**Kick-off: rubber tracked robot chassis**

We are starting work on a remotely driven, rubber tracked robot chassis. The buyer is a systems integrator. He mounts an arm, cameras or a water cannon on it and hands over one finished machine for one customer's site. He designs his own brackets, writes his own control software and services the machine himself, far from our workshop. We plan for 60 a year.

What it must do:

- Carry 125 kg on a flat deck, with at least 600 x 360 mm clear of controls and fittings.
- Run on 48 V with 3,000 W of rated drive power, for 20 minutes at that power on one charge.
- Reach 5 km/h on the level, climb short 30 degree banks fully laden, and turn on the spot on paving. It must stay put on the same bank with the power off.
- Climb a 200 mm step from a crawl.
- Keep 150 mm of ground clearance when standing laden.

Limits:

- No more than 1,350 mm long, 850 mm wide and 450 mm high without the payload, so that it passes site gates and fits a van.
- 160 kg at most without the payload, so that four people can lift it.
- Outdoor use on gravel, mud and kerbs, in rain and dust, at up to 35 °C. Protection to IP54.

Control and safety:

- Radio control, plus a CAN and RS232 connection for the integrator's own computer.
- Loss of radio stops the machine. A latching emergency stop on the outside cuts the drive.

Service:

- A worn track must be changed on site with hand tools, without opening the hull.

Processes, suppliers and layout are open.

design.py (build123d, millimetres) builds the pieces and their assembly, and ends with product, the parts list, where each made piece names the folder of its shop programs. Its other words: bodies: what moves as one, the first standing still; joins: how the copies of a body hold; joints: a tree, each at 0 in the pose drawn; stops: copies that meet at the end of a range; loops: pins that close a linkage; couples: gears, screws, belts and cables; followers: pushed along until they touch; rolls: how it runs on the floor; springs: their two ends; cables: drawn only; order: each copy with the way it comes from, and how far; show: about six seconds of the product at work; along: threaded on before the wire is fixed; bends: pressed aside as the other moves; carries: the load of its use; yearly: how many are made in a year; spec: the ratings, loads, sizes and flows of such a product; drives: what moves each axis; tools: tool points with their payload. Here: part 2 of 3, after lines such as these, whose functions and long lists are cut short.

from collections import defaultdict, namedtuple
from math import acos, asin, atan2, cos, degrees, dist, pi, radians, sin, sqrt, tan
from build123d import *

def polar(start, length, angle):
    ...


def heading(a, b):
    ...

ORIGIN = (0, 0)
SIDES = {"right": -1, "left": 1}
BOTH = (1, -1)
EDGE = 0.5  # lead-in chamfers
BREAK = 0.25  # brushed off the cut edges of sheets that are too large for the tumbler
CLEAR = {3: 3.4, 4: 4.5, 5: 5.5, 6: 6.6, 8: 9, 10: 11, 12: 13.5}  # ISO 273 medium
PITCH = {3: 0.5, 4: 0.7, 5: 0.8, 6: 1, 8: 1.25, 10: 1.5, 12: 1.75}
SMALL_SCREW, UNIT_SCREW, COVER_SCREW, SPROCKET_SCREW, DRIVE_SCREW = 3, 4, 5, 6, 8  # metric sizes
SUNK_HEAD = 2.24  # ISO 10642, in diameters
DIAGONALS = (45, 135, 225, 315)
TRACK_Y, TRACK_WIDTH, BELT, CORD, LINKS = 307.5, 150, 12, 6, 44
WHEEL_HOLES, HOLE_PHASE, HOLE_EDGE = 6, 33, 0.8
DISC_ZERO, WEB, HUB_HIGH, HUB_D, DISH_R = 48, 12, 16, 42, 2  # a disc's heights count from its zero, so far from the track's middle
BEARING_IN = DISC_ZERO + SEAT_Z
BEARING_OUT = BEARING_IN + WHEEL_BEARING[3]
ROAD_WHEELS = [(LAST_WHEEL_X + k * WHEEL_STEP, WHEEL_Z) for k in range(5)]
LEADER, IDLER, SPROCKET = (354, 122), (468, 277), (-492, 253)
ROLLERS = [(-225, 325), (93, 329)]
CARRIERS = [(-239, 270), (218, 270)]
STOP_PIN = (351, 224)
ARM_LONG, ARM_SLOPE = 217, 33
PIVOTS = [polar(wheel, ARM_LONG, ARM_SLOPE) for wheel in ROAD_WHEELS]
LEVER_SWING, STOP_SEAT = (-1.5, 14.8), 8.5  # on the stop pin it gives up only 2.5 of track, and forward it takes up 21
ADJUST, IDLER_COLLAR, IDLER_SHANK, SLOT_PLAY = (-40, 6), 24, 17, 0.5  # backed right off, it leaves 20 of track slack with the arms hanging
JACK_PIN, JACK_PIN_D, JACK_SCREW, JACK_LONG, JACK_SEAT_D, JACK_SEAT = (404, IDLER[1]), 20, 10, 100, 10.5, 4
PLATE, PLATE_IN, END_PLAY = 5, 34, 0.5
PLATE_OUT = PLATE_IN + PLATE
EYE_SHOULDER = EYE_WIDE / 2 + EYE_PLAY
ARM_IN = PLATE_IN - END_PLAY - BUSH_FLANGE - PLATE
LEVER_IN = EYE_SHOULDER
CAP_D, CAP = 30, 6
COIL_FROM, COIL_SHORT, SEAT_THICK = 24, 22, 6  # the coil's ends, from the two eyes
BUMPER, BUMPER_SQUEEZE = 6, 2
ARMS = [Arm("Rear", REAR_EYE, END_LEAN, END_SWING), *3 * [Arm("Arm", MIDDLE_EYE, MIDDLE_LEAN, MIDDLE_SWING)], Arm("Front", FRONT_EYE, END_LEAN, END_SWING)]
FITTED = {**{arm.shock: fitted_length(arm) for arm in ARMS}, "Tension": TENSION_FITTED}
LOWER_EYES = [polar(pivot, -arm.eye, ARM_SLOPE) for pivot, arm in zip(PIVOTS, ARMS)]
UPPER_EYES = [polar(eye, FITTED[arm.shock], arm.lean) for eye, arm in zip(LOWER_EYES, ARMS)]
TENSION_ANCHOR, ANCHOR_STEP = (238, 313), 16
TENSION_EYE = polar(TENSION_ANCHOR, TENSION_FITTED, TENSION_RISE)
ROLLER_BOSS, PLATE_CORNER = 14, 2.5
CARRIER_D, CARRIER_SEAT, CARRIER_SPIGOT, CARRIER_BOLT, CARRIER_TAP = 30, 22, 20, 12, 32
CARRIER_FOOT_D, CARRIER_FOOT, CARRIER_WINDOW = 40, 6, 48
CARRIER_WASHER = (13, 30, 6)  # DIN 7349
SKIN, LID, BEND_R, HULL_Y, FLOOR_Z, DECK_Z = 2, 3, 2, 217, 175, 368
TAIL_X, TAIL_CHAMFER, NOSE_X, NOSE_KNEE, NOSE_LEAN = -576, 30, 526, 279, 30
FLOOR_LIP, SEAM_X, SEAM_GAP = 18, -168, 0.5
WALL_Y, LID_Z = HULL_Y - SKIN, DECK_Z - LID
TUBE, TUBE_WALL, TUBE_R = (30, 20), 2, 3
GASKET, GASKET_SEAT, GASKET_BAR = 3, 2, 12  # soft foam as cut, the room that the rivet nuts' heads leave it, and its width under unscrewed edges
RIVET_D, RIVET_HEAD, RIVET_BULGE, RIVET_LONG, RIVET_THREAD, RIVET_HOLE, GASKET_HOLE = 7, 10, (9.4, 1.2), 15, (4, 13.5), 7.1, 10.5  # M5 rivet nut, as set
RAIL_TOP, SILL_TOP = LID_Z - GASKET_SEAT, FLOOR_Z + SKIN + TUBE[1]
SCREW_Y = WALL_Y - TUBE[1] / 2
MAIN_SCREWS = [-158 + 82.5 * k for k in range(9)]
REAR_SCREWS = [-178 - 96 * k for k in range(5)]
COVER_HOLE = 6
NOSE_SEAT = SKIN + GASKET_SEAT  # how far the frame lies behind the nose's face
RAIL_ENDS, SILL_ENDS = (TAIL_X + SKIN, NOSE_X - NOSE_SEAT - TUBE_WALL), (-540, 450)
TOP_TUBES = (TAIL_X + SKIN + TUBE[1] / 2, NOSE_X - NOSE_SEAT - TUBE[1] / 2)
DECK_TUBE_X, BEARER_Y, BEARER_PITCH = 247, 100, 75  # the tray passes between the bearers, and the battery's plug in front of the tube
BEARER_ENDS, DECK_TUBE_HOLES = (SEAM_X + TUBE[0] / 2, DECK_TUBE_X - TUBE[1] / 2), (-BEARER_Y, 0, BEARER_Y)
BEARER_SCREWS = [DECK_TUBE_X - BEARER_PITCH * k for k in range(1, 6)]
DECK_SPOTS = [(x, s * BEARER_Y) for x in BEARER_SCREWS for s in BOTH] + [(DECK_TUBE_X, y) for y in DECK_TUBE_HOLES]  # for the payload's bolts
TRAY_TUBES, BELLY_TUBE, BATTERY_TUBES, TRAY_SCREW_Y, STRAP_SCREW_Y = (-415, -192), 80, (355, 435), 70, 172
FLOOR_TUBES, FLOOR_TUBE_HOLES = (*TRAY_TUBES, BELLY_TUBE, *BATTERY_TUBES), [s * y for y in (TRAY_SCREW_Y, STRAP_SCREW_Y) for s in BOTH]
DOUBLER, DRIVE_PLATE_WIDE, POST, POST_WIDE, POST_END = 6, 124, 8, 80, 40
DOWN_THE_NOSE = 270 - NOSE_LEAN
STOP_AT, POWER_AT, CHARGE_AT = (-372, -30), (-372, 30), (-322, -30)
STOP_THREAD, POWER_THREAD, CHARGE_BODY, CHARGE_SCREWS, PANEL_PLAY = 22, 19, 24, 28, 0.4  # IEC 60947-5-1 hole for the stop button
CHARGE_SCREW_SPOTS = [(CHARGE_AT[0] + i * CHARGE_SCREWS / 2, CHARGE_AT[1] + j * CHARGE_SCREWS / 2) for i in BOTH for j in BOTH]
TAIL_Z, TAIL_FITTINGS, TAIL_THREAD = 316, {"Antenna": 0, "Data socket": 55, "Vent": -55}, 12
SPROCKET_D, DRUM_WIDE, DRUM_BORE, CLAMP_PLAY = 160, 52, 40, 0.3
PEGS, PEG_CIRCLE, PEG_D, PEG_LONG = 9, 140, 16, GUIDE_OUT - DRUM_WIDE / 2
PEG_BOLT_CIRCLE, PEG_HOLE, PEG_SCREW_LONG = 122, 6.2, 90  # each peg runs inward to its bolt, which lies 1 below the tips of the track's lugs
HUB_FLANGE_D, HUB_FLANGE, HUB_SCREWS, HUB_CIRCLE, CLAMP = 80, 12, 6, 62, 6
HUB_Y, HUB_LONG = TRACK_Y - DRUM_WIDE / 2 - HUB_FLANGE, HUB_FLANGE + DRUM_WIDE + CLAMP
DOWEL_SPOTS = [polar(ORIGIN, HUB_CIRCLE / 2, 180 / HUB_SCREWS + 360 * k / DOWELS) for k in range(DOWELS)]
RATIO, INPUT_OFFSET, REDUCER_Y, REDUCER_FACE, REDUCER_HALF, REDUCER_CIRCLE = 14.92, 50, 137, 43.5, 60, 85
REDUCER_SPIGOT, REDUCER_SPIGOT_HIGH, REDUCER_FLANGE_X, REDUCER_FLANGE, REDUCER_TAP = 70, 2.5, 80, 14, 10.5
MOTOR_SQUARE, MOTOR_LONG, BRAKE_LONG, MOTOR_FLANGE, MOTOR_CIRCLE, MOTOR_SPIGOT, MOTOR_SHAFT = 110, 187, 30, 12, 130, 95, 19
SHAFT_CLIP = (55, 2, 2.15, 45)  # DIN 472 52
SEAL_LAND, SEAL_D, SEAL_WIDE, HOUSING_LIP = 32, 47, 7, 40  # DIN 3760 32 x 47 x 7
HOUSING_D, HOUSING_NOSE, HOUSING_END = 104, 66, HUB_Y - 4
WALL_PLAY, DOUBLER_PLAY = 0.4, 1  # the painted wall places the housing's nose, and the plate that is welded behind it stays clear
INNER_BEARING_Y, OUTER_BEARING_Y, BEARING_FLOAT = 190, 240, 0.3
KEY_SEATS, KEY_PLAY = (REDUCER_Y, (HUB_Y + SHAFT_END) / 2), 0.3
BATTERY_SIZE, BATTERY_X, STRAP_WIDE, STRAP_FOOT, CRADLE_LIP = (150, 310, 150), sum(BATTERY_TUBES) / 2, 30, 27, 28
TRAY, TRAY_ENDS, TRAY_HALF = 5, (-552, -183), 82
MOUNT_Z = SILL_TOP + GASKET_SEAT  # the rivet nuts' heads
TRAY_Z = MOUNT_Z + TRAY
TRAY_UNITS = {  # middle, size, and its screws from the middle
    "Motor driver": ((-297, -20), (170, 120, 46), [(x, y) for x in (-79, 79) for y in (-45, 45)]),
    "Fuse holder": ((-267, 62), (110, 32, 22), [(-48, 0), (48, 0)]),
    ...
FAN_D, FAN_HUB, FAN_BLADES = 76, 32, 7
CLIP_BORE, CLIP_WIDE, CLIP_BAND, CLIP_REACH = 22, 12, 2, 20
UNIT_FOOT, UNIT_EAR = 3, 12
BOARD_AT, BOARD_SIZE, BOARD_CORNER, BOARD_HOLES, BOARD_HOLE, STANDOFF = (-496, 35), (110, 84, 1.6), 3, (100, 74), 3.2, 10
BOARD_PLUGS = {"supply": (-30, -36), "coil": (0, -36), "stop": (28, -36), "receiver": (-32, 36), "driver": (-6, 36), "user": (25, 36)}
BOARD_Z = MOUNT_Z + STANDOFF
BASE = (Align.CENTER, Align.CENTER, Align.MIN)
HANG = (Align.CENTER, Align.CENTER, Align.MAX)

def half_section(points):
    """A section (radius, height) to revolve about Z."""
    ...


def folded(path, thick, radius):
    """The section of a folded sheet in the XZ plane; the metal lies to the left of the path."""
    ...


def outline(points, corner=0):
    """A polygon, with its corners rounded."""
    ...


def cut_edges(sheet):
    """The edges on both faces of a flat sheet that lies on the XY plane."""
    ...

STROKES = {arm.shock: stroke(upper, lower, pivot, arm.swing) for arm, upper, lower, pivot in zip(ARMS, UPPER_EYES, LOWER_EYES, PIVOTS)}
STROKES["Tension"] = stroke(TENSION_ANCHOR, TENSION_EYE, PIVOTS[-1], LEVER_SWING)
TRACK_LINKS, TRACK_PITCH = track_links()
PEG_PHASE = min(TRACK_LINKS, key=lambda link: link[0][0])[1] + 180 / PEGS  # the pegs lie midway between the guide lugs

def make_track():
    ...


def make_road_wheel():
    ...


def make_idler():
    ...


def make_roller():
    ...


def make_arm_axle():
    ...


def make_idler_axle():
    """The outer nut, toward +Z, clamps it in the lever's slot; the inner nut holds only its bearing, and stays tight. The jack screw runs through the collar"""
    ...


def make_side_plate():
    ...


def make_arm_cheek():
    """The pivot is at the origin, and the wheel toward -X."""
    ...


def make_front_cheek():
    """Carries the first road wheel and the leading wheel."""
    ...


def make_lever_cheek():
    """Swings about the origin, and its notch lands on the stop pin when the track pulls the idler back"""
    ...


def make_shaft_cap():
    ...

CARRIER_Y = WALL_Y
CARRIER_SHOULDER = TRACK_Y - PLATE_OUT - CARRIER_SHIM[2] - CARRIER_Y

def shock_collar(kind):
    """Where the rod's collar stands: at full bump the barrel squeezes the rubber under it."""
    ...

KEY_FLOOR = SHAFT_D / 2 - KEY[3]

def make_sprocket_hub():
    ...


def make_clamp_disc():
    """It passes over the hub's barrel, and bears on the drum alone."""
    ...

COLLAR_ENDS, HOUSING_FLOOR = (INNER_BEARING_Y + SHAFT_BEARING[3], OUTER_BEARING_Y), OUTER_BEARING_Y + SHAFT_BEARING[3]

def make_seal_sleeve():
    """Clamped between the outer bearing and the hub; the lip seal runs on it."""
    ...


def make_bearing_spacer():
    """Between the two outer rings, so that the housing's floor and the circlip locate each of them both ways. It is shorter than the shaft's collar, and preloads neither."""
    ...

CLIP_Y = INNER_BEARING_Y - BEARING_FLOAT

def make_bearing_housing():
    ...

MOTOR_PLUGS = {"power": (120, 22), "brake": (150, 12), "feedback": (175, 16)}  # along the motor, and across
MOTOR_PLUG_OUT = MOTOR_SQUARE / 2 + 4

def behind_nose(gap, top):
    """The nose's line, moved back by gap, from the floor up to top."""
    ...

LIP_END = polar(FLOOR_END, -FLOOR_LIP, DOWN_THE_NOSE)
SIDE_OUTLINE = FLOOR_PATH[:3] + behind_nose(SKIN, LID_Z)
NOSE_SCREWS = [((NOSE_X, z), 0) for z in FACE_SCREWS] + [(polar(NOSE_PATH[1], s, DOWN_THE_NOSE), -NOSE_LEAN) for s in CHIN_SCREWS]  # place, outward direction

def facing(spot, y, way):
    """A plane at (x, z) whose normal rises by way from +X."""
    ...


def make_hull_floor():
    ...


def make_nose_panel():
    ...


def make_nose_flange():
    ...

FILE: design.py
def make_nose_seal():
    """Foam tape on the flanges, the floor's lip and the front tube"""
    foot, *rest = behind_nose(NOSE_SEAT - GASKET, RAIL_TOP)
    with BuildPart() as seal:
        extrude(folded([polar(foot, -BEND_R - SKIN, DOWN_THE_NOSE), *rest], GASKET, TUBE_WALL + BEND_R), WALL_Y, both=True)
        with Locations((NOSE_X, 0, LIP_END[1])):
            Box(2 * WALL_Y, 2 * TOP_TUBE_HALF, RAIL_TOP - TUBE_R - GASKET_BAR - LIP_END[1], align=BASE, mode=Mode.SUBTRACT)
        with Locations(*(facing(spot, s * SCREW_Y, way) for spot, way in NOSE_SCREWS for s in BOTH)):
            Hole(GASKET_HOLE / 2, NOSE_SEAT + 1)
    return seal.part


def drive_holes(play):
    with BuildSketch(mode=Mode.PRIVATE) as holes:
        with Locations(SPROCKET):
            Circle((HOUSING_NOSE + play) / 2)
            with PolarLocations(REDUCER_CIRCLE / 2, 4, 45):
                Circle(CLEAR[DRIVE_SCREW] / 2 - 0.1)
    return holes.sketch


def make_hull_side():
    with BuildPart() as side:
        with BuildSketch() as wall:
            add(outline(SIDE_OUTLINE))
            fillet([wall.vertices().sort_by_distance(corner)[0] for corner in SIDE_OUTLINE[1:-1]], BEND_R + SKIN)
            add(drive_holes(WALL_PLAY), mode=Mode.SUBTRACT)
            with Locations(*CARRIERS):
                Circle(CARRIER_WINDOW / 2, mode=Mode.SUBTRACT)  # its edge is welded to the post
        extrude(amount=SKIN)
        chamfer([edge for face in side.faces().filter_by(Axis.Z) for edge in face.outer_wire().edges()], BREAK)
    return side.part


DOUBLER_HIGH = RAIL_TOP - TUBE[0] - SILL_TOP
DOUBLER_Z = SILL_TOP + DOUBLER_HIGH / 2


def make_drive_plate():
    with BuildPart() as plate:
        with BuildSketch():
            with Locations((SPROCKET[0], DOUBLER_Z)):
                RectangleRounded(DRIVE_PLATE_WIDE, DOUBLER_HIGH, PLATE_CORNER)
            add(drive_holes(DOUBLER_PLAY), mode=Mode.SUBTRACT)
        extrude(amount=DOUBLER)
    return plate.part


def make_carrier_post():
    """From sill to rail, and widest at the carrier, which bends it most. Its seat is reamed after welding, through a jig that sets both seats of a side."""
    foot, head = (DOUBLER_Z - CARRIERS[0][1] + s * DOUBLER_HIGH / 2 for s in (-1, 1))
    half = [(POST_END / 2, foot), (POST_WIDE / 2, -CARRIER_FOOT_D / 2), (POST_WIDE / 2, CARRIER_FOOT_D / 2), (POST_END / 2, head)]
    with BuildPart() as post:
        with BuildSketch():
            add(outline(half + [(-x, z) for x, z in half[::-1]], corner=PLATE_CORNER))
        extrude(amount=POST)
        Hole(CARRIER_SPIGOT / 2)
    return post.part


def tube(ends, wide, high, holes=()):
    """A length of box tube along X, drilled for rivet nuts in its top wall."""
    with BuildPart() as part:
        with BuildSketch(Plane.YZ.offset(ends[0])):
            RectangleRounded(wide, high, TUBE_R)
            RectangleRounded(wide - 2 * TUBE_WALL, high - 2 * TUBE_WALL, TUBE_R - TUBE_WALL, mode=Mode.SUBTRACT)
        extrude(amount=ends[1] - ends[0])
        if holes:
            with Locations(*((x, 0, high / 2) for x in holes)):
                Hole(RIVET_HOLE / 2, TUBE_WALL + 1)
    return part.part


TOP_TUBE_HALF, FLOOR_TUBE_HALF = WALL_Y - TUBE[1], WALL_Y - TUBE[0]


def make_top_rail():
    return tube(RAIL_ENDS, *TUBE[::-1], REAR_SCREWS + MAIN_SCREWS)


def make_sill():
    return tube(SILL_ENDS, *TUBE)


def make_top_tube():
    return tube((-TOP_TUBE_HALF, TOP_TUBE_HALF), *TUBE)


def make_deck_tube():
    return tube((-TOP_TUBE_HALF, TOP_TUBE_HALF), *TUBE[::-1], DECK_TUBE_HOLES)


def make_bearer():
    return tube(BEARER_ENDS, *TUBE[::-1], BEARER_SCREWS)


def make_floor_tube():
    return tube((-FLOOR_TUBE_HALF, FLOOR_TUBE_HALF), *TUBE, FLOOR_TUBE_HOLES)


def lid_blank(start, end, screws):
    with BuildSketch(mode=Mode.PRIVATE) as blank:
        with Locations(((start + end) / 2, 0)):
            RectangleRounded(end - start, 2 * HULL_Y, 1)
        with Locations(*((x, s * SCREW_Y) for x in screws for s in BOTH)):
            Circle(COVER_HOLE / 2, mode=Mode.SUBTRACT)
    return blank.sketch


def make_main_lid():
    with BuildPart() as lid:
        extrude(lid_blank(SEAM_X + SEAM_GAP / 2, NOSE_X, MAIN_SCREWS), LID)
        chamfer(cut_edges(lid), BREAK)
        with Locations(*((*spot, LID) for spot in DECK_SPOTS)):
            CounterSinkHole(COVER_HOLE / 2, SUNK_HEAD * COVER_SCREW / 2, counter_sink_angle=90)
    return lid.part


def make_rear_lid():
    with BuildPart() as lid:
        extrude(lid_blank(TAIL_X, SEAM_X - SEAM_GAP / 2, REAR_SCREWS), LID)
        chamfer(cut_edges(lid), BREAK)
        for spot, d in ((STOP_AT, STOP_THREAD), (POWER_AT, POWER_THREAD), (CHARGE_AT, CHARGE_BODY)):
            with Locations(spot):
                Hole((d + PANEL_PLAY) / 2)
        with Locations(*CHARGE_SCREW_SPOTS):
            Hole(SMALL_SCREW / 2)
    return lid.part


def make_lid_gasket():
    """One frame for both lids, with a bar under their seam, and strips on the bearers and their cross tube."""
    start, end = RAIL_ENDS[0], NOSE_X - SKIN
    with BuildPart() as gasket:
        with BuildSketch():
            with Locations(((start + end) / 2, 0)):
                RectangleRounded(end - start, 2 * WALL_Y, 1)
            for a, b in ((start + GASKET_BAR, SEAM_X - GASKET_BAR), (SEAM_X + GASKET_BAR, end - GASKET_BAR)):
                with Locations(((a + b) / 2, 0)):
                    RectangleRounded(b - a, 2 * TOP_TUBE_HALF, 3, mode=Mode.SUBTRACT)
            with Locations((DECK_TUBE_X, 0)):
                Rectangle(TUBE[1], 2 * SCREW_Y)
            with Locations(*(((SEAM_X + DECK_TUBE_X) / 2, s * BEARER_Y) for s in BOTH)):
                Rectangle(DECK_TUBE_X - SEAM_X, TUBE[1])
            with Locations(*((x, s * SCREW_Y) for x in REAR_SCREWS + MAIN_SCREWS for s in BOTH), *DECK_SPOTS):
                Circle(GASKET_HOLE / 2, mode=Mode.SUBTRACT)
        extrude(amount=GASKET)
    return gasket.part


# Electrics

BATTERY_Z = SILL_TOP + SKIN + GASKET_SEAT  # on its pads, 24 above the belly sheet
STRAP_HALF, STRAP_UNDER, CRADLE_HALF = BATTERY_SIZE[1] / 2 + 1, BATTERY_Z + BATTERY_SIZE[2] + GASKET_SEAT, BATTERY_SIZE[0] / 2 + 1 + SKIN
STRAP_PATH = [(-STRAP_HALF - STRAP_FOOT, MOUNT_Z), (-STRAP_HALF, MOUNT_Z), (-STRAP_HALF, STRAP_UNDER), (STRAP_HALF, STRAP_UNDER), (STRAP_HALF, MOUNT_Z), (STRAP_HALF + STRAP_FOOT, MOUNT_Z)]
CRADLE_PATH = [(BATTERY_X + s * CRADLE_HALF, SILL_TOP + lip) for s, lip in ((-1, CRADLE_LIP), (-1, 0), (1, 0), (1, CRADLE_LIP))]
STRAP_SCREWS = [(x, s * STRAP_SCREW_Y) for x in BATTERY_TUBES for s in BOTH]
TRAY_SCREWS = [(x, s * TRAY_SCREW_Y) for x in TRAY_TUBES for s in BOTH]
CLIP_SCREW = (BELLY_TUBE, STRAP_SCREW_Y)
UNIT_SCREWS = [(x + dx, y + dy) for (x, y), _, holes in TRAY_UNITS.values() for dx, dy in holes]
BOARD_SCREWS = [(BOARD_AT[0] + i * BOARD_HOLES[0] / 2, BOARD_AT[1] + j * BOARD_HOLES[1] / 2) for i in BOTH for j in BOTH]
STANDOFF_D = 4.2


def make_battery_strap():
    with BuildPart() as strap:
        extrude(folded(STRAP_PATH, SKIN, BEND_R), STRAP_WIDE / 2, both=True)
        with Locations(*((s * STRAP_SCREW_Y, 0, MOUNT_Z + SKIN) for s in BOTH)):
            Hole(COVER_HOLE / 2, SKIN)
    return strap.part


def make_battery_cradle():
    """It lies on two floor tubes, located by their rivet nuts' heads and kept down by the straps' feet."""
    with BuildPart() as cradle:
        extrude(folded(CRADLE_PATH, SKIN, BEND_R), STRAP_HALF + STRAP_FOOT, both=True)
        with Locations(*((*spot, SILL_TOP + SKIN) for spot in STRAP_SCREWS)):
            Hole(GASKET_HOLE / 2, SKIN)
    return cradle.part


def make_battery_pad():
    with BuildPart() as pad:
        with BuildSketch():
            RectangleRounded(STRAP_WIDE, BATTERY_SIZE[1] - 10, 3)
        extrude(amount=GASKET)
    return pad.part


def make_tray():
    with BuildPart() as tray:
        with BuildSketch():
            with Locations((TRAY_ENDS[0], 0)):
                RectangleRounded(TRAY_ENDS[1] - TRAY_ENDS[0], 2 * TRAY_HALF, 3, align=(Align.MIN, Align.CENTER))
        extrude(amount=TRAY)
        for spots, d in ((TRAY_SCREWS, COVER_HOLE), (UNIT_SCREWS, UNIT_SCREW), (BOARD_SCREWS, STANDOFF_D)):
            with Locations(*spots):
                Hole(d / 2)
    return tray.part


def make_interface_board():
    with BuildPart() as board:
        with BuildSketch():
            RectangleRounded(*BOARD_SIZE[:2], BOARD_CORNER)
            with GridLocations(*BOARD_HOLES, 2, 2):
                Circle(BOARD_HOLE / 2, mode=Mode.SUBTRACT)
        extrude(amount=BOARD_SIZE[2])
    return board.part


# Sockets and studs on top of each unit: place from its middle, and diameter
TERMINALS = {
    "Motor driver": {"plus": (-35, 5, 14), "minus": (-58, 45, 14), "control": (-55, -35, 12), "brake supply": (-25, 50, 6),
                     **{f"{side} {lead}": (x, y, d) for side, y in (("right", -22), ("left", 30)) for lead, x, d in (("power", 5, 20), ("brake", 35, 10), ("feedback", 60, 12))}},
    "Fuse holder": {"in": (25, 0, 14), "out": (-25, 0, 14), "control": (0, 0, 6)},
    "Contactor": {"in": (10, 12, 14), "out": (10, -12, 14), "coil": (-13, 0, 9)},
    "Precharge resistor": {"in": (-9, 0, 6), "out": (9, 0, 6)},
    "Converter": {"plus": (22, 16, 8), "minus": (22, -6, 8), "out": (-22, -10, 10), "fan": (0, -20, 8)},
    "Receiver": {"signal": (8, 0, 8), "antenna": (-9, 0, 6)},
    "Fan": {"supply": (0, -32, 6)},
}
PLUG_SIZE, PLUG_Y, PLUG_POLES, CHARGE_PORT_Y, PORT_HIGH = (45, 53, 25), 120, 26, 70, 55  # on the battery's rear face
HANDLE = (25, 160, 10)
TERMINAL_HIGH = 8


def tray_unit(name):
    """A boxed unit with a flat foot, and its terminals on top."""
    _, (long, wide, high), holes = TRAY_UNITS[name]
    ears_along = abs(holes[0][0]) > 0
    with BuildPart() as unit:
        with BuildSketch():
            RectangleRounded(long, wide, 3)
            with Locations(*holes):
                Circle(CLEAR[UNIT_SCREW] / 2, mode=Mode.SUBTRACT)
        extrude(amount=UNIT_FOOT)
        with BuildSketch():
            RectangleRounded(long - 2 * UNIT_EAR * ears_along, wide - 2 * UNIT_EAR * (not ears_along), 3)
        extrude(amount=high)
        for x, y, d in TERMINALS[name].values():
            with Locations((x, y, high)):
                Cylinder(d / 2, TERMINAL_HIGH, align=BASE)
    return unit.part


def make_fan():
    long, _, high = TRAY_UNITS["Fan"][1]
    with BuildPart() as fan:
        add(tray_unit("Fan"))
        with BuildSketch(Plane.YZ):
            with Locations((0, (UNIT_FOOT + high) / 2)):
                Circle(FAN_D / 2)
                Circle(FAN_HUB / 2, mode=Mode.SUBTRACT)
                with PolarLocations((FAN_D + FAN_HUB) / 4, FAN_BLADES):
                    Rectangle(FAN_D / 2, 3, mode=Mode.SUBTRACT)
        extrude(amount=long, both=True, mode=Mode.SUBTRACT)
    return fan.part


def make_battery():
    long, _, high = BATTERY_SIZE
    with BuildPart() as battery:
        Box(*BATTERY_SIZE, align=BASE)
        fillet(battery.edges().filter_by(Axis.Y), 4)
        with Locations((-(long + TERMINAL_HIGH) / 2, PLUG_Y, PORT_HIGH)):
            Box(TERMINAL_HIGH, PLUG_SIZE[1] + 6, PLUG_SIZE[2] + 6)
        with Locations(facing((-long / 2, PORT_HIGH), CHARGE_PORT_Y, 180)):
            Cylinder(6, TERMINAL_HIGH, align=BASE)
        with Locations((0, 0, high)):
            Box(*HANDLE, align=BASE)
            Box(HANDLE[0], HANDLE[1] - 2 * HANDLE[0], HANDLE[2] - 3, align=BASE, mode=Mode.SUBTRACT)
    return battery.part


def make_battery_plug():
    """Pulled out, it isolates the whole vehicle."""
    with BuildPart() as plug:
        Box(*PLUG_SIZE, align=(Align.MAX, Align.CENTER, Align.CENTER))
        fillet(plug.edges().filter_by(Axis.X), 4)
    return plug.part


def make_cable_clip():
    """Its screw is at the origin."""
    with BuildPart() as clip:
        with BuildSketch():
            with Locations((0, CLIP_WIDE / 2)):
                Rectangle(CLIP_WIDE, CLIP_REACH + CLIP_WIDE / 2, align=(Align.CENTER, Align.MAX))
            Circle(CLEAR[COVER_SCREW] / 2, mode=Mode.SUBTRACT)
        extrude(amount=CLIP_BAND)
        with BuildSketch(Plane.YZ):
            with Locations((-CLIP_REACH, CLIP_BORE / 2 + CLIP_BAND + EDGE)):
                Circle(CLIP_BORE / 2 + CLIP_BAND)
                Circle(CLIP_BORE / 2, mode=Mode.SUBTRACT)
        extrude(amount=CLIP_WIDE / 2, both=True)
    return clip.part


RING_CORD, RING_GROOVE = 1.5, (2, 1.15)  # wide and deep: a squeeze of 23%


def ring_groove(thread):
    """For the O-ring under a fitting's head, whose bore is 1 more than the thread."""
    return ring(thread + 1, thread + 1 + 2 * RING_GROOVE[0], RING_GROOVE[1])


def panel_fitting(thread, deep, head_d, head_high, edge):
    """A head on the panel's face (z = 0), and a threaded barrel behind it."""
    groove = ring_groove(thread)
    with BuildPart() as fitting:
        Cylinder(head_d / 2, head_high, align=BASE)
        fillet(fitting.edges().group_by(Axis.Z)[-1], edge)
        Cylinder(thread / 2, deep, align=HANG)
        add(groove, mode=Mode.SUBTRACT)
    return fitting.part


STOP_DEEP, POWER_DEEP, CHARGE_DEEP, TAIL_DEEP, STOP_COLLAR, STOP_HIGH, CHARGE_FLANGE = 42, 34, 24, 16, 9, 27, 3


def make_stop_button():
    return panel_fitting(STOP_THREAD, STOP_DEEP, 29, STOP_COLLAR, 2)


def make_stop_button_head():
    with BuildPart() as head:
        revolve(half_section([(0, STOP_COLLAR), (10, STOP_COLLAR), (11, STOP_HIGH - 13), (16, STOP_HIGH - 11), (16, STOP_HIGH - 4), (12, STOP_HIGH - 1), (0, STOP_HIGH)]), Axis.Z)
    return head.part


def make_power_button():
    with BuildPart() as button:
        add(panel_fitting(POWER_THREAD, POWER_DEEP, 25, 2, 0.8))
        with BuildSketch(Plane.XY.offset(2)):
            Circle(8)
            Circle(7, mode=Mode.SUBTRACT)
        extrude(amount=-0.6, mode=Mode.SUBTRACT)
    return button.part


def make_charging_socket():
    groove = ring_groove(CHARGE_BODY)
    with BuildPart() as socket:
        with BuildSketch():
            RectangleRounded(CHARGE_SCREWS + 8, CHARGE_SCREWS + 8, 4)
            with GridLocations(CHARGE_SCREWS, CHARGE_SCREWS, 2, 2):
                Circle(CLEAR[SMALL_SCREW] / 2, mode=Mode.SUBTRACT)
        extrude(amount=CHARGE_FLANGE)
        add(panel_fitting(CHARGE_BODY, CHARGE_DEEP, 30, 13, 2))
        add(groove, mode=Mode.SUBTRACT)
        Box(5, 24, 17, align=BASE)  # the cap's grip
        with BuildSketch(Plane.YZ):  # its tether
            with Locations((CHARGE_SCREWS / 2 + 3, 7)):
                Circle(5)
                Circle(3.5, mode=Mode.SUBTRACT)
        extrude(amount=3, both=True)
    return socket.part


# Standard parts

def button_screw(d, long, flange=None):
    head, high = {3: (5.7, 1.65), 4: (7.6, 2.2), 5: (9.5, 2.75), 8: (14, 4.4)}[d]
    with BuildPart() as screw:
        revolve(half_section([(0, -long), (d / 2, -long), (d / 2, 0), (head / 2, 0), (head / 2, 0.15 * high), (0.42 * head, 0.55 * high), (0.22 * head, high), (0, high)]), Axis.Z)
        if flange:
            Cylinder(flange[0] / 2, flange[1], align=BASE)
        with BuildSketch(Plane.XY.offset(high)):
            RegularPolygon(0.3 * d, 6, major_radius=False)
        extrude(amount=-high / 2, mode=Mode.SUBTRACT)
    return screw.part


def sunk_screw(d, long):
    head = SUNK_HEAD * d / 2
    with BuildPart() as screw:
        revolve(half_section([(0, -long), (d / 2, -long), (d / 2, d / 2 - head), (head, 0), (0, 0)]), Axis.Z)
        with BuildSketch():
            RegularPolygon(0.3 * d, 6, major_radius=False)
        extrude(amount=-0.4 * d, mode=Mode.SUBTRACT)
    return screw.part


def dowel(d, long):
    with BuildPart() as pin:
        Cylinder(d / 2, long, align=BASE)
        chamfer(pin.edges().filter_by(GeomType.CIRCLE), 1)
    return pin.part


def cap_screw(d, long):
    with BuildPart() as screw:
        Cylinder({6: 10, 8: 13}[d] / 2, d, align=BASE)
        Cylinder(d / 2, long, align=HANG)
        with BuildSketch(Plane.XY.offset(d)):
            RegularPolygon({6: 5, 8: 6}[d] / 2, 6, major_radius=False)
        extrude(amount=-d / 2, mode=Mode.SUBTRACT)
    return screw.part


def hex_bolt(d, long, flats, high):
    with BuildPart() as bolt:
        with BuildSketch():
            RegularPolygon(flats / 2, 6, major_radius=False)
        extrude(amount=high)
        Cylinder(d / 2, long, align=HANG)
    return bolt.part


def nut(d, flats, high, collar=0):
    with BuildPart() as part:
        with BuildSketch():
            RegularPolygon(flats / 2, 6, major_radius=False)
        extrude(amount=high)
        if collar:
            Cylinder(0.45 * flats, collar, align=BASE)
        Hole(d / 2)
    return part.part


def make_rivet_nut():
    """Its head stands on the wall (z = 0) and is the cover's stop; its end is closed against water."""
    r, bore, (bulge, fold), (start, end) = RIVET_D / 2, CLEAR[COVER_SCREW] / 2, RIVET_BULGE, RIVET_THREAD
    with BuildPart() as part:
        revolve(half_section([(bore, GASKET_SEAT), (RIVET_HEAD / 2, GASKET_SEAT), (RIVET_HEAD / 2, 0), (r, 0), (r, -TUBE_WALL), (bulge / 2, -TUBE_WALL), (bulge / 2, -TUBE_WALL - fold),
                              (r, -TUBE_WALL - fold), (r, -RIVET_LONG), (0, -RIVET_LONG), (0, -end), (COVER_SCREW / 2, -end), (COVER_SCREW / 2, -start), (bore, -start)]), Axis.Z)
    return part.part


def o_ring(bore, cord):
    with BuildPart() as part:
        Torus((bore + cord) / 2, cord / 2)
    return part.part


def ring(bore, d, high):
    with BuildPart() as part:
        Cylinder(d / 2, high, align=BASE)
        Hole(bore / 2)
    return part.part


def inner_ring(bore, land, _, wide):
    return ring(bore, land, wide)


def outer_ring(_, land, d, wide):
    with BuildPart() as part:
        Cylinder(d / 2, wide, align=BASE)
        Hole(land / 2 + 0.1)
        with Locations((0, 0, 0), (0, 0, wide - 0.3)):
            Cylinder(0.42 * d, 0.3, align=BASE, mode=Mode.SUBTRACT)  # the seals lie below the faces
    return part.part


def circlip(groove, thick, _, inside):
    with BuildPart() as clip:
        add(ring(inside, groove, thick))
        Box(groove, groove / 6, thick, align=(Align.MIN, Align.CENTER, Align.MIN), mode=Mode.SUBTRACT)
    return clip.part


# Where each copy stands, what it moves with, and when it goes in

places, bodies = defaultdict(list), defaultdict(list, hull=[])
joins, joints, loops, couples, followers, springs, bends, stops, drives = [], [], [], [], [], [], [], [], []
UP, DOWN, FORWARD, BACK, ACROSS = (0, 0, 1), (0, 0, -1), (1, 0, 0), (-1, 0, 0), (0, 1, 0)


def put(piece, place, body="hull"):
    places[piece].append(place)
    bodies[body].append(f"{piece}-{len(places[piece])}")
    return bodies[body][-1]


def at(spot, y):
    return [spot[0], y, spot[1]]


def across(spot, y, out, spin=0):
    """A round piece at (x, z) whose own Z points to the side out, spun anticlockwise as seen from the right."""
    return Location(at(spot, y), (-90 * out, 0, -out * spin))


def upright(spot, y, thick, spin=0):
    """A flat piece standing lengthwise with its middle at y."""
    return across(spot, y + thick / 2, -1, spin)


def step(copies, way=None, travel=0):
    copies = [copies] if isinstance(copies, str) else list(copies)
    return {"put": copies, "from": list(way), "travel": travel} if way else {"put": copies}


def sideways(copies, out, travel):
    return step(copies, (0, out, 0), travel)


def group(order, name, steps):
    """Builds steps aside, and gives the name by which they are then put in."""
    order.append({"group": name, "steps": steps})
    return "@" + name


def hinge(name, on, spot, y, **more):
    joints.append({"name": name, "type": "hinge", "on": on, "moves": name, "at": at(spot, y), "axis": ACROSS, **more})
    return name


def bed_in_sealant(piece, seat):
    """Screws hold it in the hull's side, and the glue is a flange sealant that parts again"""
    joins.append([piece, seat, "glue"])

def fit_hull():
    """The tub is all plain steel, MAG-welded with G3Si1 wire: the skin and the top frame all round, the rest in stitches. The rivet nuts are set after painting."""
    floor = put("Hull floor", Location())
    low, high = FLOOR_Z + SKIN + TUBE[1] / 2, RAIL_TOP - TUBE[0] / 2
    floor_tubes = [put("Floor tube", Location((x, 0, low), (0, 0, 90))) for x in FLOOR_TUBES]
    order = [step(floor), step(floor_tubes, UP, 230)]
    joins.extend([tube_copy, floor, "weld"] for tube_copy in floor_tubes)
    rails, flanges, seats = [], [], {}
    for s in SIDES.values():
        sill = put("Sill", Location((0, s * (WALL_Y - TUBE[0] / 2), low)))
        side = put("Hull side", upright(ORIGIN, s * (HULL_Y - SKIN / 2), SKIN))
        doublers = [put("Drive plate", upright(ORIGIN, s * (WALL_Y - DOUBLER / 2), DOUBLER)), *(put("Carrier post", across(spot, s * (WALL_Y - POST), s, 180 * (s > 0))) for spot in CARRIERS)]
        seats[s] = {"side": side, "posts": doublers[1:]}
        rails.append(put("Top rail", Location((0, s * SCREW_Y, high))))
        flange = put("Nose flange", Location((0, s * SCREW_Y, 0)))
        flanges.append(flange)
        order += [step(sill, UP, 230), sideways(side, s, 20), step(doublers, UP, 200), step(rails[-1], UP, 40), step(flange, FORWARD, 80)]
        joins.extend([a, b, "weld"] for a, b in [(sill, floor), (side, floor), (rails[-1], side), (rails[-1], floor), (flange, side), (flange, rails[-1]),
                                                 *((sill, t) for t in floor_tubes),
                                                 *((plate, other) for plate in doublers for other in (side, sill, rails[-1]))])
    top_tubes = [put("Top tube", Location((x, 0, high), (0, 0, 90)) * Location((0, 0, 0), (90, 0, 0))) for x in TOP_TUBES]
    top_tubes.append(put("Top tube", Location((SEAM_X, 0, RAIL_TOP - TUBE[1] / 2), (0, 0, 90))))
    deck_tube = put("Deck tube", Location((DECK_TUBE_X, 0, high), (0, 0, 90)))
    top_tubes.append(deck_tube)
    bearers = [put("Bearer", Location((0, s * BEARER_Y, high))) for s in SIDES.values()]
    joins.extend([[top_tubes[0], floor, "weld"], *([a, b, "weld"] for a in top_tubes for b in rails)])
    joins.extend([bearer, cross, "weld"] for bearer in bearers for cross in top_tubes[2:])
    order += [step(top_tubes, UP, 40), step(bearers, UP, 40)]

    def rivet(holes, way):
        nuts = [put("Rivet nut", place) for place, _ in holes]
        joins.extend([nut_copy, wall, "stake"] for nut_copy, (_, wall) in zip(nuts, holes))
        order.append(step(nuts, way, 20))

    rivet([(Location((x, y, SILL_TOP)), floor_tubes[FLOOR_TUBES.index(x)]) for x, y in [*TRAY_SCREWS, *STRAP_SCREWS, CLIP_SCREW]], UP)
    rivet([(Location((x, s * SCREW_Y, RAIL_TOP)), rail) for s, rail in zip(SIDES.values(), rails) for x in REAR_SCREWS + MAIN_SCREWS], UP)
    rivet([*((Location((x, s * BEARER_Y, RAIL_TOP)), bearer) for s, bearer in zip(SIDES.values(), bearers) for x in BEARER_SCREWS),
           *((Location((DECK_TUBE_X, y, RAIL_TOP)), deck_tube) for y in DECK_TUBE_HOLES)], UP)
    for way in (0, -NOSE_LEAN):
        rivet([(facing(polar(spot, -NOSE_SEAT, way), s * SCREW_Y, way).location, flange) for s, flange in zip(SIDES.values(), flanges) for spot, lean in NOSE_SCREWS if lean == way],
              at(polar(ORIGIN, 1, way), 0))
    return order, seats


def fit_drive(side, s, wall):
    """Shaft, bearings, reducer, motor and sprocket of one track."""
    order, sprocket, rotor = [], hinge(f"{side} sprocket", "hull", SPROCKET, s * TRACK_Y), f"{side} rotor"
    on_axis = lambda y, out=s, spin=PEG_PHASE: across(SPROCKET, s * y, out, spin)

    shaft = put("Drive shaft", on_axis(0), sprocket)
    keys = [put("Shaft key", on_axis(y) * Location((KEY_FLOOR, 0, 0)), sprocket) for y in KEY_SEATS]
    land = put("Seal sleeve", on_axis(HOUSING_FLOOR), sprocket)
    inner, outer = ([put("Shaft bearing inner ring", on_axis(y), sprocket), put("Shaft bearing outer ring", on_axis(y))] for y in (INNER_BEARING_Y, OUTER_BEARING_Y))
    housing, spacer = put("Bearing housing", on_axis(0, spin=0)), put("Bearing spacer", on_axis(OUTER_BEARING_Y, -s))
    clip, seal = put("Shaft circlip", on_axis(CLIP_Y - SHAFT_CLIP[1])), put("Shaft seal", on_axis(HOUSING_END - SEAL_WIDE))
    joins.extend([a, b, "press"] for a, b in [(inner[0], shaft), (outer[0], shaft), (seal, housing)])
    bed_in_sealant(housing, wall)
    key_way = at(polar(ORIGIN, 1, PEG_PHASE), 0)
    spindle = group(order, f"{side} spindle", [step(shaft), sideways(outer, s, 100), sideways(spacer, -s, 160), sideways(inner, -s, 120)])
    cartridge = group(order, f"{side} cartridge", [step(housing), sideways(spindle, -s, 160), sideways(clip, -s, 110), sideways(land, s, 90), sideways(seal, s, 90), step(keys, key_way, 15)])
    order.append({"put": [cartridge], "path": [[0, -s * 150, 0], [0, 0, 220]]})

    inlet = (SPROCKET[0] + REDUCER_FLANGE_X, SPROCKET[1] + INPUT_OFFSET)
    flange = Plane(at(inlet, s * REDUCER_Y), x_dir=(0, 0, -s), z_dir=(1, 0, 0)).location  # sockets toward the middle
    joints.append({"name": rotor, "type": "hinge", "on": "hull", "moves": rotor, "at": at(inlet, s * REDUCER_Y), "axis": (1, 0, 0)})
    reducer = [put("Reducer case", across(SPROCKET, s * REDUCER_Y, -1)), put("Reducer wheel", on_axis(REDUCER_Y), sprocket), put("Reducer pinion", flange, rotor)]
    motor = [put("Motor", flange * Location((0, 0, 0), (0, 0, 180))), put("Motor rotor", flange, rotor)]
    motor_screws = [put("Motor screw, thread lock", flange * Location((*polar(ORIGIN, MOTOR_CIRCLE / 2, angle), MOTOR_FLANGE))) for angle in DIAGONALS]
    gearmotor = group(order, f"{side} gearmotor", [step(reducer), step(motor, FORWARD, 50), step(motor_screws, FORWARD, 30)])
    wall_screws = [put("Housing screw, thread lock", across(polar(SPROCKET, REDUCER_CIRCLE / 2, angle), s * HULL_Y, s)) for angle in DIAGONALS]
    order += [{"put": [gearmotor], "path": [[0, -s * 100, 0], [0, 0, 220]]}, sideways(wall_screws, s, 60)]
    couples.append({"follows": rotor, "drive": sprocket, "ratio": RATIO, "between": reducer[:0:-1], "unit": True})
    drives.append({"joint": sprocket, "by": motor, "rated": 60, "peak": 150, "speed": 1200, "brake": True})

    face = TRACK_Y + DRUM_WIDE / 2
    drum, hub, disc = (put(piece, on_axis(y), sprocket) for piece, y in (("Sprocket", TRACK_Y), ("Sprocket hub", HUB_Y), ("Clamp disc", face)))
    ring_of = lambda piece, circle, count, y, out: [put(piece, across(polar(SPROCKET, circle / 2, PEG_PHASE + 360 * k / count), s * y, out), sprocket) for k in range(count)]
    peg_screws, peg_nuts = ring_of("Peg screw", PEG_BOLT_CIRCLE, PEGS, face + PEG_LONG, s), ring_of("Peg nut", PEG_BOLT_CIRCLE, PEGS, face - DRUM_WIDE - PEG_LONG, -s)
    hub_screws = ring_of("Hub screw, thread lock", HUB_CIRCLE, HUB_SCREWS, face + CLAMP, s)
    dowels = [put("Hub dowel", on_axis(HUB_Y) * Location(spot), sprocket) for spot in DOWEL_SPOTS]
    joins.extend([pin, hub, "press"] for pin in dowels)
    pinned = group(order, f"{side} pinned hub", [step(hub), sideways(dowels, s, 20)])
    wheel = group(order, f"{side} sprocket wheel", [step(drum), sideways(peg_screws, s, 110), sideways(peg_nuts, -s, 25), sideways(pinned, -s, 90), sideways(disc, s, 40), sideways(hub_screws, s, 90)])
    order += [sideways(wheel, s, 90), sideways(put("Shaft cap", on_axis(HUB_Y + HUB_LONG), sprocket), s, 25),
              sideways(put("Shaft screw, thread lock", on_axis(HUB_Y + HUB_LONG + CAP), sprocket), s, 45)]
    return order, drum


def fit_track_frame(side, s, drum, posts):
    """Plates, arms, shocks and wheels of one side. They are stacked on the outer plate, and go onto the hull as one; the outer discs follow the track."""
    middle, stack, order, fitted = s * TRACK_Y, [], [], defaultdict(list)
    track = put("Track", Location((0, middle, 0)))
    OUT, IN = s, -s

    def pair(stage, piece, spot, offset, body="hull", outs=(OUT, IN)):
        """A round piece on each side of the middle plane."""
        copies = [put(piece, across(spot, middle + out * offset, out), body) for out in outs]
        for out, copy in zip(outs, copies):
            fitted[stage, out].append(copy)
        return copies

    def pinned(stage, pin, spot, half, body="hull", sleeve_piece=None):
        """A pin between two plates or cheeks, with a screw in each end."""
        fitted[stage, "pins"].append(put(pin, across(spot, middle, OUT), body))
        pair(stage + " screws", "Eye screw, thread lock", spot, half + PLATE, body)
        if sleeve_piece:
            fitted["sleeves"].append(put(sleeve_piece, across(spot, middle + IN * EYE_SHOULDER, IN), body))
        return fitted[stage, "pins"][-1]

    def cheeks(stage, piece, bush_piece, pivot, half, body, spin=0):
        copies = [put(piece, upright(pivot, middle + out * (half + PLATE / 2), PLATE, spin), body) for out in (OUT, IN)]
        for out, cheek in zip((OUT, IN), copies):
            liner = put(bush_piece, across(pivot, middle + out * (half + PLATE), out), body)
            joins.append([liner, cheek, "press"])
            fitted[stage, out].append(group(stack, f"bushed {cheek}", [step(cheek), sideways(liner, out, 15)]))
        return copies

    def station(name, disc, kind, spot, half, body, spaced=(OUT, IN)):
        """An axle with a disc on a ball bearing at each end."""
        shaft = put(f"{kind} axle", across(spot, middle, OUT), body)
        fitted[f"{kind} axles"].append(shaft)
        spacers = pair("spacers", f"{kind} spacer", spot, half + PLATE, body, spaced)
        pair("washers", "Axle washer", spot, BEARING_OUT, body)
        pair("nuts", "Axle nut", spot, BEARING_OUT + 2, body)
        for out, which, bench in ((OUT, "outer", order), (IN, "inner", stack)):
            turning = hinge(f"{side} {name} {which}", body, spot, middle + out * BEARING_IN)
            on_axle = lambda offset: across(spot, middle + out * offset, out, HOLE_PHASE)
            wheel, clip = put(disc, on_axle(DISC_ZERO), turning), put("Wheel circlip", on_axle(BEARING_OUT), turning)
            rings = [put("Wheel bearing inner ring", on_axle(BEARING_IN), body), put("Wheel bearing outer ring", on_axle(BEARING_IN), turning)]
            joins.append([rings[1], wheel, "press"])
            fitted["discs", out].append(group(bench, turning + " disc", [step(wheel), sideways(rings, out, 30), sideways(clip, out, 15)]))
            couples.append({"follows": turning, "drive": f"{side} sprocket", "between": [wheel, drum], "belt": track})
        return shaft, spacers[0]

    def shock(name, kind, anchor, eye, link):
        """Hinged to the plates at anchor, and pinned to its link at eye."""
        way = at(polar(ORIGIN, 1, heading(anchor, eye)), 0)
        place = Plane(at(anchor, middle), x_dir=(way[2], 0, -way[0]), z_dir=way).location
        barrel, rod = hinge(f"{side} {name} barrel", "hull", anchor, middle), f"{side} {name} rod"
        joints.append({"name": rod, "type": "slide", "on": barrel, "moves": rod, "at": at(anchor, middle), "axis": [-v for v in way], "range": STROKES[kind]})
        copies = {part: put(f"{kind} shock {part}", place * Location((0, 0, along)), body)
                  for part, along, body in (("body", 0, barrel), ("rod", 0, rod), ("spring", COIL_FROM, barrel), ("bumper", shock_collar(kind) - BUMPER, rod))}
        loops.append({"between": [rod, link], "at": at(eye, middle), "axis": ACROSS})
        ends = [at(polar(anchor, along, heading(anchor, eye)), middle) for along in (COIL_FROM, FITTED[kind] - COIL_SHORT)]
        springs.append({"copy": copies["spring"], "from": [barrel, ends[0]], "to": [rod, ends[1]]})
        bends.append([copies["bumper"], copies["body"]])
        fitted["shocks"].append(list(copies.values()))
        pinned("plate", "Plate eye pin", anchor, PLATE_IN, "hull", "Plate eye sleeve")
        return [copies["body"], copies["rod"]], [copies["body"], copies["bumper"]]

    plates = {out: put("Side plate", upright(ORIGIN, middle + out * (PLATE_IN + PLATE / 2), PLATE)) for out in (OUT, IN)}
    for k, (pivot, wheel, upper, lower, (kind, _, _, swing)) in enumerate(zip(PIVOTS, ROAD_WHEELS, UPPER_EYES, LOWER_EYES, ARMS), 1):
        front = k == len(PIVOTS)
        arm = hinge(f"{side} arm {k}", "hull", pivot, middle, range=list(swing), holds_by="load")  # its spring holds it against the ground's load, and the shock's two ends stop it
        fitted["pins"].append(put("Pivot pin", across(pivot, middle, OUT)))
        pair("caps", "Pivot cap", pivot, PLATE_OUT)
        pair("cap screws", "Pivot screw, thread lock", pivot, PLATE_OUT + CAP)
        cheeks("arms", "Front cheek" if front else "Arm cheek", "Pivot bush", pivot, ARM_IN, arm, 0 if front else ARM_SLOPE)
        station(f"wheel {k}", "Road wheel", "Arm", wheel, ARM_IN, arm)
        pinned("link", "Arm eye pin", lower, ARM_IN, arm, "Arm eye sleeve")
        stops.extend({"joint": arm, "at": angle, "between": ends} for angle, ends in zip(swing, shock(f"shock {k}", kind, upper, lower, arm)))
    station("leading wheel", "Roller", "Arm", LEADER, ARM_IN, arm)
    for k, spot in enumerate(ROLLERS, 1):
        station(f"roller {k}", "Roller", "Roller", spot, PLATE_IN, "hull")

    lever = hinge(f"{side} tensioner", "hull", PIVOTS[-1], middle, range=list(LEVER_SWING), holds_by="load")  # its spring holds it against the track
    lever_cheek, _ = cheeks("lever", "Lever cheek", "Lever bush", PIVOTS[-1], LEVER_IN, lever)
    pinned("link", "Lever eye pin", TENSION_EYE, LEVER_IN, lever)
    jack_pin = pinned("link", "Jack pin", JACK_PIN, LEVER_IN, lever)
    topped_out, _ = shock("tension shock", "Tension", TENSION_ANCHOR, TENSION_EYE, lever)
    stops.extend({"joint": lever, "at": angle, "between": ends} for angle, ends in zip(LEVER_SWING, ([lever_cheek, pinned("plate", "Stop pin", STOP_PIN, PLATE_IN)], topped_out)))
    # A spanner reaches the jack screw's head through a hole of the idler. The track keeps the screw's tip in its seat.
    adjuster, jack, head = f"{side} adjuster", f"{side} jack screw", polar(JACK_PIN, JACK_PIN_D / 2 - JACK_SEAT + JACK_LONG, 0)
    lead = -PITCH[JACK_SCREW] / 360
    slide = {"name": adjuster, "type": "slide", "on": lever, "moves": adjuster, "at": at(IDLER, middle), "axis": FORWARD, "range": list(ADJUST)}
    joints.extend([slide, {"name": jack, "type": "screw", "on": adjuster, "moves": jack, "at": at(IDLER, middle), "axis": FORWARD, "pitch": PITCH[JACK_SCREW], "range": sorted(way / lead for way in ADJUST)}])
    idler_axle, spacer = station("idler", "Idler", "Idler", IDLER, LEVER_IN, adjuster, spaced=(OUT,))
    jack_screw = put("Jack screw, nylon locking patch", facing(head, middle, 0).location, jack)
    slide["holds_by"] = [spacer, lever_cheek]
    followers.append({"joint": adjuster, "between": [jack_screw, jack_pin], "toward": -1})
    stops.extend({"joint": adjuster, "at": way, "between": [idler_axle, lever_cheek]} for way in ADJUST)
    fitted["sleeves"] += [put("Carrier sleeve", across(spot, middle, OUT)) for spot in CARRIERS]

    lay = lambda *layers: stack.extend(sideways(copies, out, 170) for copies, out in layers)
    stack.append(step(plates[OUT]))
    lay((fitted["pins"], IN), (fitted["caps", OUT], OUT), (fitted["cap screws", OUT], OUT), (fitted["Roller axles"], IN),
        (fitted["plate", "pins"], IN), (fitted["plate screws", OUT], OUT), *(([cheek], IN) for cheek in fitted["arms", OUT] + fitted["lever", OUT]),
        (fitted["Arm axles"] + fitted["Idler axles"], IN), (fitted["link", "pins"], IN), (fitted["link screws", OUT], OUT))
    stack.append(step(jack_screw, FORWARD, JACK_LONG))
    lay(*((unit, IN) for unit in fitted["shocks"]), (fitted["sleeves"], IN), *(([cheek], IN) for cheek in fitted["lever", IN] + fitted["arms", IN]),
        (fitted["link screws", IN], IN), ([plates[IN]], IN), (fitted["plate screws", IN], IN), (fitted["caps", IN], IN), (fitted["cap screws", IN], IN))
    wheels = lambda out: [sideways(copies, out, 80) for copies in (fitted["spacers", out], *([disc] for disc in fitted["discs", out]), fitted["washers", out], fitted["nuts", out])]

    on_carriers = lambda piece, y, out=OUT: [put(piece, across(spot, s * y, out)) for spot in CARRIERS]
    inside = [on_carriers(piece, WALL_Y - POST - under, IN) for piece, under in (("Carrier washer", 0), ("Carrier bolt, thread lock", CARRIER_WASHER[2]))]
    stubs = on_carriers("Carrier", CARRIER_Y)
    for stub, post in zip(stubs, posts):
        bed_in_sealant(stub, post)
    first = [sideways(stubs, OUT, 20), *({"put": pair_of, "path": [[0, IN * 50, 0], [0, 0, 160]]} for pair_of in inside)]
    frame = group(order, f"{side} track frame", stack + wheels(IN))
    order += [sideways(on_carriers("Carrier shim", CARRIER_Y + CARRIER_SHOULDER), OUT, 100), sideways(frame, OUT, 180), sideways(on_carriers("Pivot cap", TRACK_Y + PLATE_OUT), OUT, 40),
              sideways(on_carriers("Pivot screw, thread lock", TRACK_Y + PLATE_OUT + CAP), OUT, 50),
              {"put": [track], "in_place": "wound"},  # endless: with the jack screw backed off it slides on from the side, the sprocket lying in it
              *wheels(OUT)]
    return first, order


IN_GROOVE = Location((0, 0, RING_GROOVE[1] / 2))
PANEL_RINGS = {"Stop ring": STOP_THREAD, "Power ring": POWER_THREAD, "Socket ring": CHARGE_BODY, "Tail ring": TAIL_THREAD}
BATTERY_PORT = (BATTERY_X - BATTERY_SIZE[0] / 2 - TERMINAL_HIGH, PLUG_Y, BATTERY_Z + PORT_HIGH)


def fit_electrics():
    order = []
    tray = put("Tray", Location((0, 0, MOUNT_Z)))
    standoffs = [put("Standoff", Location((*spot, MOUNT_Z))) for spot in BOARD_SCREWS]
    joins.extend([standoff, tray, "press"] for standoff in standoffs)
    loaded = group(order, "loaded tray", [
        step(tray), step(standoffs, DOWN, 15), step([put(name, Location((*spot, TRAY_Z))) for name, (spot, _, _) in TRAY_UNITS.items()], UP, 70),
        step([put("Unit screw, nylon locking patch", Location((*spot, TRAY_Z + UNIT_FOOT))) for spot in UNIT_SCREWS], UP, 70), step(put("Interface board", Location((*BOARD_AT, BOARD_Z))), UP, 70),
        step([put("Small screw, thread lock", Location((*spot, BOARD_Z + BOARD_SIZE[2]))) for spot in BOARD_SCREWS], UP, 70)])
    order += [{"put": [loaded], "path": [[0, 0, 2], [410, 0, 0], [0, 0, 220]]},  # under the motors, from the front
              step([put("Cover screw, thread lock", Location((*spot, TRAY_Z))) for spot in TRAY_SCREWS], UP, 200)]
    for name, y in TAIL_FITTINGS.items():
        seat = facing((TAIL_X, TAIL_Z), y, 180).location
        order += [step(put("Tail ring", seat * IN_GROOVE), BACK, 5), step(put(name, seat), BACK, 25), step(put("Tail nut", facing((TAIL_X + SKIN, TAIL_Z), y, 0).location), FORWARD, 20)]
    clip = put("Cable clip", Location((*CLIP_SCREW, MOUNT_Z)))
    cradle = put("Battery cradle", Location())
    under = [put("Battery pad", Location((x, 0, SILL_TOP + SKIN))) for x in BATTERY_TUBES]
    joins.extend([pad, cradle, "glue"] for pad in under)
    order += [step([clip, cradle], UP, 200), step(under, UP, 200), step([put("Battery", Location((BATTERY_X, 0, BATTERY_Z))), put("Battery plug", Location(BATTERY_PORT))], UP, 200)]
    for x in BATTERY_TUBES:
        strap, pad = put("Battery strap", Location((x, 0, 0), (0, 0, 90))), put("Battery pad", Location((x, 0, STRAP_UNDER - GASKET)))
        joins.append([pad, strap, "glue"])
        order.append(step(group(order, f"padded {strap}", [step(strap), step(pad, DOWN, 170)]), UP, 200))
    return order + [step([put("Cover screw, thread lock", Location((*spot, MOUNT_Z + SKIN))) for spot in [*STRAP_SCREWS, CLIP_SCREW]], UP, 200)]


def fit_covers():
    seal = put("Nose seal", Location())
    joins.append([seal, "Nose flange-1", "glue"])
    order = [step(seal, FORWARD, 80), step(put("Nose panel", Location()), FORWARD, 80)]
    for way in (0, -NOSE_LEAN):
        screws = [put("Cover screw, thread lock", facing(spot, s * SCREW_Y, way).location) for spot, lean in NOSE_SCREWS if lean == way for s in BOTH]
        order.append(step(screws, at(polar(ORIGIN, 1, way), 0), 20))
    gasket = put("Lid gasket", Location((0, 0, RAIL_TOP)))
    joins.append([gasket, "Top rail-1", "glue"])
    on_deck, under_deck = lambda spot, high=0: Location((*spot, DECK_Z + high)), lambda spot: Location((*spot, LID_Z), (180, 0, 0))
    charge_screws = [put("Small screw, thread lock", on_deck(spot, CHARGE_FLANGE)) for spot in CHARGE_SCREW_SPOTS]
    order.append(step(gasket, UP, 20))
    rear = group(order, "rear deck", [
        step(put("Rear lid", Location((0, 0, LID_Z)))), step([put(piece, on_deck(spot) * IN_GROOVE) for piece, spot in zip(PANEL_RINGS, (STOP_AT, POWER_AT, CHARGE_AT))], UP, 5),
        step([put("Stop button", on_deck(STOP_AT)), put("Stop button head", on_deck(STOP_AT))], UP, 50),
        step([put("Power button", on_deck(POWER_AT)), put("Charging socket", on_deck(CHARGE_AT))], UP, 50), step(charge_screws, UP, 25),
        step([put("Stop button nut", under_deck(STOP_AT)), put("Power button nut", under_deck(POWER_AT))], DOWN, 50)])
    return order + [step(rear, UP, 60), step(put("Main lid", Location((0, 0, LID_Z))), UP, 30),
                    step([put("Cover screw, thread lock", on_deck((x, s * SCREW_Y))) for x in REAR_SCREWS + MAIN_SCREWS for s in BOTH], UP, 25),
                    step([put("Deck screw, thread lock", on_deck(spot)) for spot in DECK_SPOTS], UP, 25)]


def fit_all():
    (tub, seats), carriers, drivelines, frames = fit_hull(), [], [], []
    for side, s in SIDES.items():
        driveline, drum = fit_drive(side, s, seats[s]["side"])
        stubs, frame = fit_track_frame(side, s, drum, seats[s]["posts"])
        carriers, drivelines, frames = carriers + stubs, drivelines + driveline, frames + frame
    return tub + carriers + drivelines + frames + fit_electrics() + fit_covers()


ORDER = fit_all()


def terminal(unit, name):
    (x, y), size, _ = TRAY_UNITS[unit]
    dx, dy, _ = TERMINALS[unit][name]
    return (x + dx, y + dy, TRAY_Z + size[2] + TERMINAL_HIGH), UP


def battery_pole(s):
    x, y, z = BATTERY_PORT
    return (x - PLUG_SIZE[0], y + s * PLUG_POLES / 2, z), BACK


def in_clip(aside, up):
    return (CLIP_SCREW[0], CLIP_SCREW[1] - CLIP_REACH + aside, MOUNT_Z + CLIP_BORE / 2 + CLIP_BAND + EDGE + up)


def board_plug(name):
    return (BOARD_AT[0] + BOARD_PLUGS[name][0], BOARD_AT[1] + BOARD_PLUGS[name][1], BOARD_Z + BOARD_SIZE[2]), UP


def deck_terminal(spot, deep, aside=0):
    return (spot[0], spot[1] + aside, DECK_Z - deep), DOWN


def tail_terminal(name):
    return (TAIL_X + TAIL_DEEP, TAIL_FITTINGS[name], TAIL_Z), FORWARD


def motor_socket(s, lead):
    return (SPROCKET[0] + REDUCER_FLANGE_X + MOTOR_PLUGS[lead][0], s * (REDUCER_Y - MOTOR_PLUG_OUT), SPROCKET[1] + INPUT_OFFSET), (0, -s, 0)


def cable(d, colour, start, end, *over):
    """From terminal to terminal, each given as its place and the way that a lead leaves it."""
    points = [start, *over, (end[0], [-v for v in end[1]])]
    return {"d": d, "finish": f"{colour} plastic", "through": [["hull", list(place), list(way)] for place, way in points]}


def arch(d, colour, start, end, top):
    """A lead between two upright terminals, over a crown at the height top."""
    way = polar(ORIGIN, 1, heading(start[0], end[0]))
    return cable(d, colour, start, end, (((start[0][0] + end[0][0]) / 2, (start[0][1] + end[0][1]) / 2, top), (*way, 0)))


def harness():
    driver, resistor = lambda name: terminal("Motor driver", name), lambda name: terminal("Precharge resistor", name)
    charge_port = (BATTERY_PORT[0], CHARGE_PORT_Y, BATTERY_PORT[2]), BACK
    return [
        cable(9.5, "red", battery_pole(1), terminal("Fuse holder", "in"), (in_clip(5, -2.5), BACK), ((-70, 145, 215), (-1, -0.3, 0.2)), ((-200, 64, 274), BACK)),
        arch(9.5, "red", terminal("Fuse holder", "out"), terminal("Contactor", "in"), 312),
        arch(9.5, "red", terminal("Contactor", "out"), driver("plus"), 300),
        cable(9.5, "black", battery_pole(-1), driver("minus"), (in_clip(-5, -2.5), BACK), ((-60, 130, 215), (-1, -0.3, 0.2)), ((-200, 48, 262), BACK), ((-315, 40, 296), (-1, -0.3, 0))),
        *(cable(d, colour, driver(f"{side} {lead}"), motor_socket(s, lead)) for side, s in SIDES.items() for lead, d, colour in (("power", 11, "orange"), ("brake", 5, "black"), ("feedback", 6, "grey"))),
        cable(2.5, "red", terminal("Fuse holder", "control"), deck_terminal(POWER_AT, POWER_DEEP, 4), ((-290, 68, 285), (-1, 0, 1)), ((-345, 55, 318), (-1, -0.5, 0))),
        cable(2.5, "red", deck_terminal(POWER_AT, POWER_DEEP, -4), terminal("Converter", "plus"), ((-430, -5, 300), BACK)),
        arch(2.5, "red", deck_terminal(POWER_AT, POWER_DEEP, -4), deck_terminal(STOP_AT, STOP_DEEP, 7), 310),
        cable(2.5, "red", deck_terminal(STOP_AT, STOP_DEEP, 2), resistor("in"), ((-376, 20, 278), (0, 1, -0.3))),
        arch(2.5, "red", resistor("in"), driver("brake supply"), 282),
        arch(2.5, "red", resistor("out"), driver("plus"), 284),
        arch(2.5, "black", terminal("Converter", "minus"), driver("minus"), 300),
        arch(4, "grey", terminal("Converter", "out"), board_plug("supply"), 265),
        cable(3, "grey", terminal("Converter", "fan"), terminal("Fan", "supply"), ((-440, -60, 285), FORWARD), ((-330, -60, 322), FORWARD), ((-225, -46, 326), FORWARD)),
        arch(4, "grey", board_plug("coil"), terminal("Contactor", "coil"), 292),
        cable(4, "yellow", board_plug("stop"), deck_terminal(STOP_AT, STOP_DEEP, -5), ((-425, -18, 304), FORWARD)),
        arch(4, "grey", board_plug("receiver"), terminal("Receiver", "signal"), 275),
        arch(5, "purple", board_plug("driver"), driver("control"), 318),
        cable(5, "purple", board_plug("user"), tail_terminal("Data socket")),
        cable(3, "black", terminal("Receiver", "antenna"), tail_terminal("Antenna")),
        cable(6, "black", deck_terminal(CHARGE_AT, CHARGE_DEEP), charge_port, ((-285, -15, 318), (1, 0.4, 0)), ((-190, 55, 292), (1, 0.6, -0.5)), ((-50, 138, 226), (1, 0.3, -0.2)), (in_clip(0, 6.5), FORWARD)),
    ]


def bump(*stations):
    """The arms of these stations ride over an obstacle, and the others stay down."""
    return {f"{side} arm {k}": arm.swing[1] * (k in stations) for side in SIDES for k, arm in enumerate(ARMS, 1)}


def travel(right, left, tension=0):
    """Turns of the two sprockets, and the way that the chassis has then gone."""
    return {"right sprocket": 360 * right, "left sprocket": 360 * left, "roll": (right + left) / 2 * PEGS * TRACK_PITCH, **{f"{side} tensioner": tension for side in SIDES}}


def copies(piece, shape):
    return [place * shape for place in places[piece]]


if __name__ == "__main__":
    assembly = Compound(children=[
        *copies("Track", make_track()),  # Track
        *copies("Hull floor", make_hull_floor()),  # Hull floor
        *copies("Hull side", make_hull_side()),  # Hull side
        *copies("Nose panel", make_nose_panel()),  # Nose panel
        *copies("Main lid", make_main_lid()),  # Main lid
        *copies("Rear lid", make_rear_lid()),  # Rear lid
        *copies("Battery strap", make_battery_strap()),  # Battery strap
        *copies("Battery cradle", make_battery_cradle()),  # Battery cradle
        *copies("Top rail", make_top_rail()),  # Top rail
        *copies("Sill", make_sill()),  # Sill
        *copies("Top tube", make_top_tube()),  # Top tube
        *copies("Deck tube", make_deck_tube()),  # Deck tube
        *copies("Bearer", make_bearer()),  # Bearer
        *copies("Floor tube", make_floor_tube()),  # Floor tube
        *copies("Nose flange", make_nose_flange()),  # Nose flange
        *copies("Drive plate", make_drive_plate()),  # Drive plate
        *copies("Carrier post", make_carrier_post()),  # Carrier post
        *copies("Side plate", make_side_plate()),  # Side plate
        *copies("Arm cheek", make_arm_cheek()),  # Arm cheek
        *copies("Front cheek", make_front_cheek()),  # Front cheek
        *copies("Lever cheek", make_lever_cheek()),  # Lever cheek
        *copies("Road wheel", make_road_wheel()),  # Road wheel
        *copies("Idler", make_idler()),  # Idler
        *copies("Roller", make_roller()),  # Roller
        *copies("Sprocket hub", make_sprocket_hub()),  # Sprocket hub
        *copies("Clamp disc", make_clamp_disc()),  # Clamp disc
        *copies("Shaft cap", make_shaft_cap()),  # Shaft cap
        *copies("Seal sleeve", make_seal_sleeve()),  # Seal sleeve
        *copies("Bearing housing", make_bearing_housing()),  # Bearing housing
        *copies("Bearing spacer", make_bearing_spacer()),  # Bearing spacer
        *copies("Arm axle", make_arm_axle()),  # Arm axle
        *copies("Idler axle", make_idler_axle()),  # Idler axle
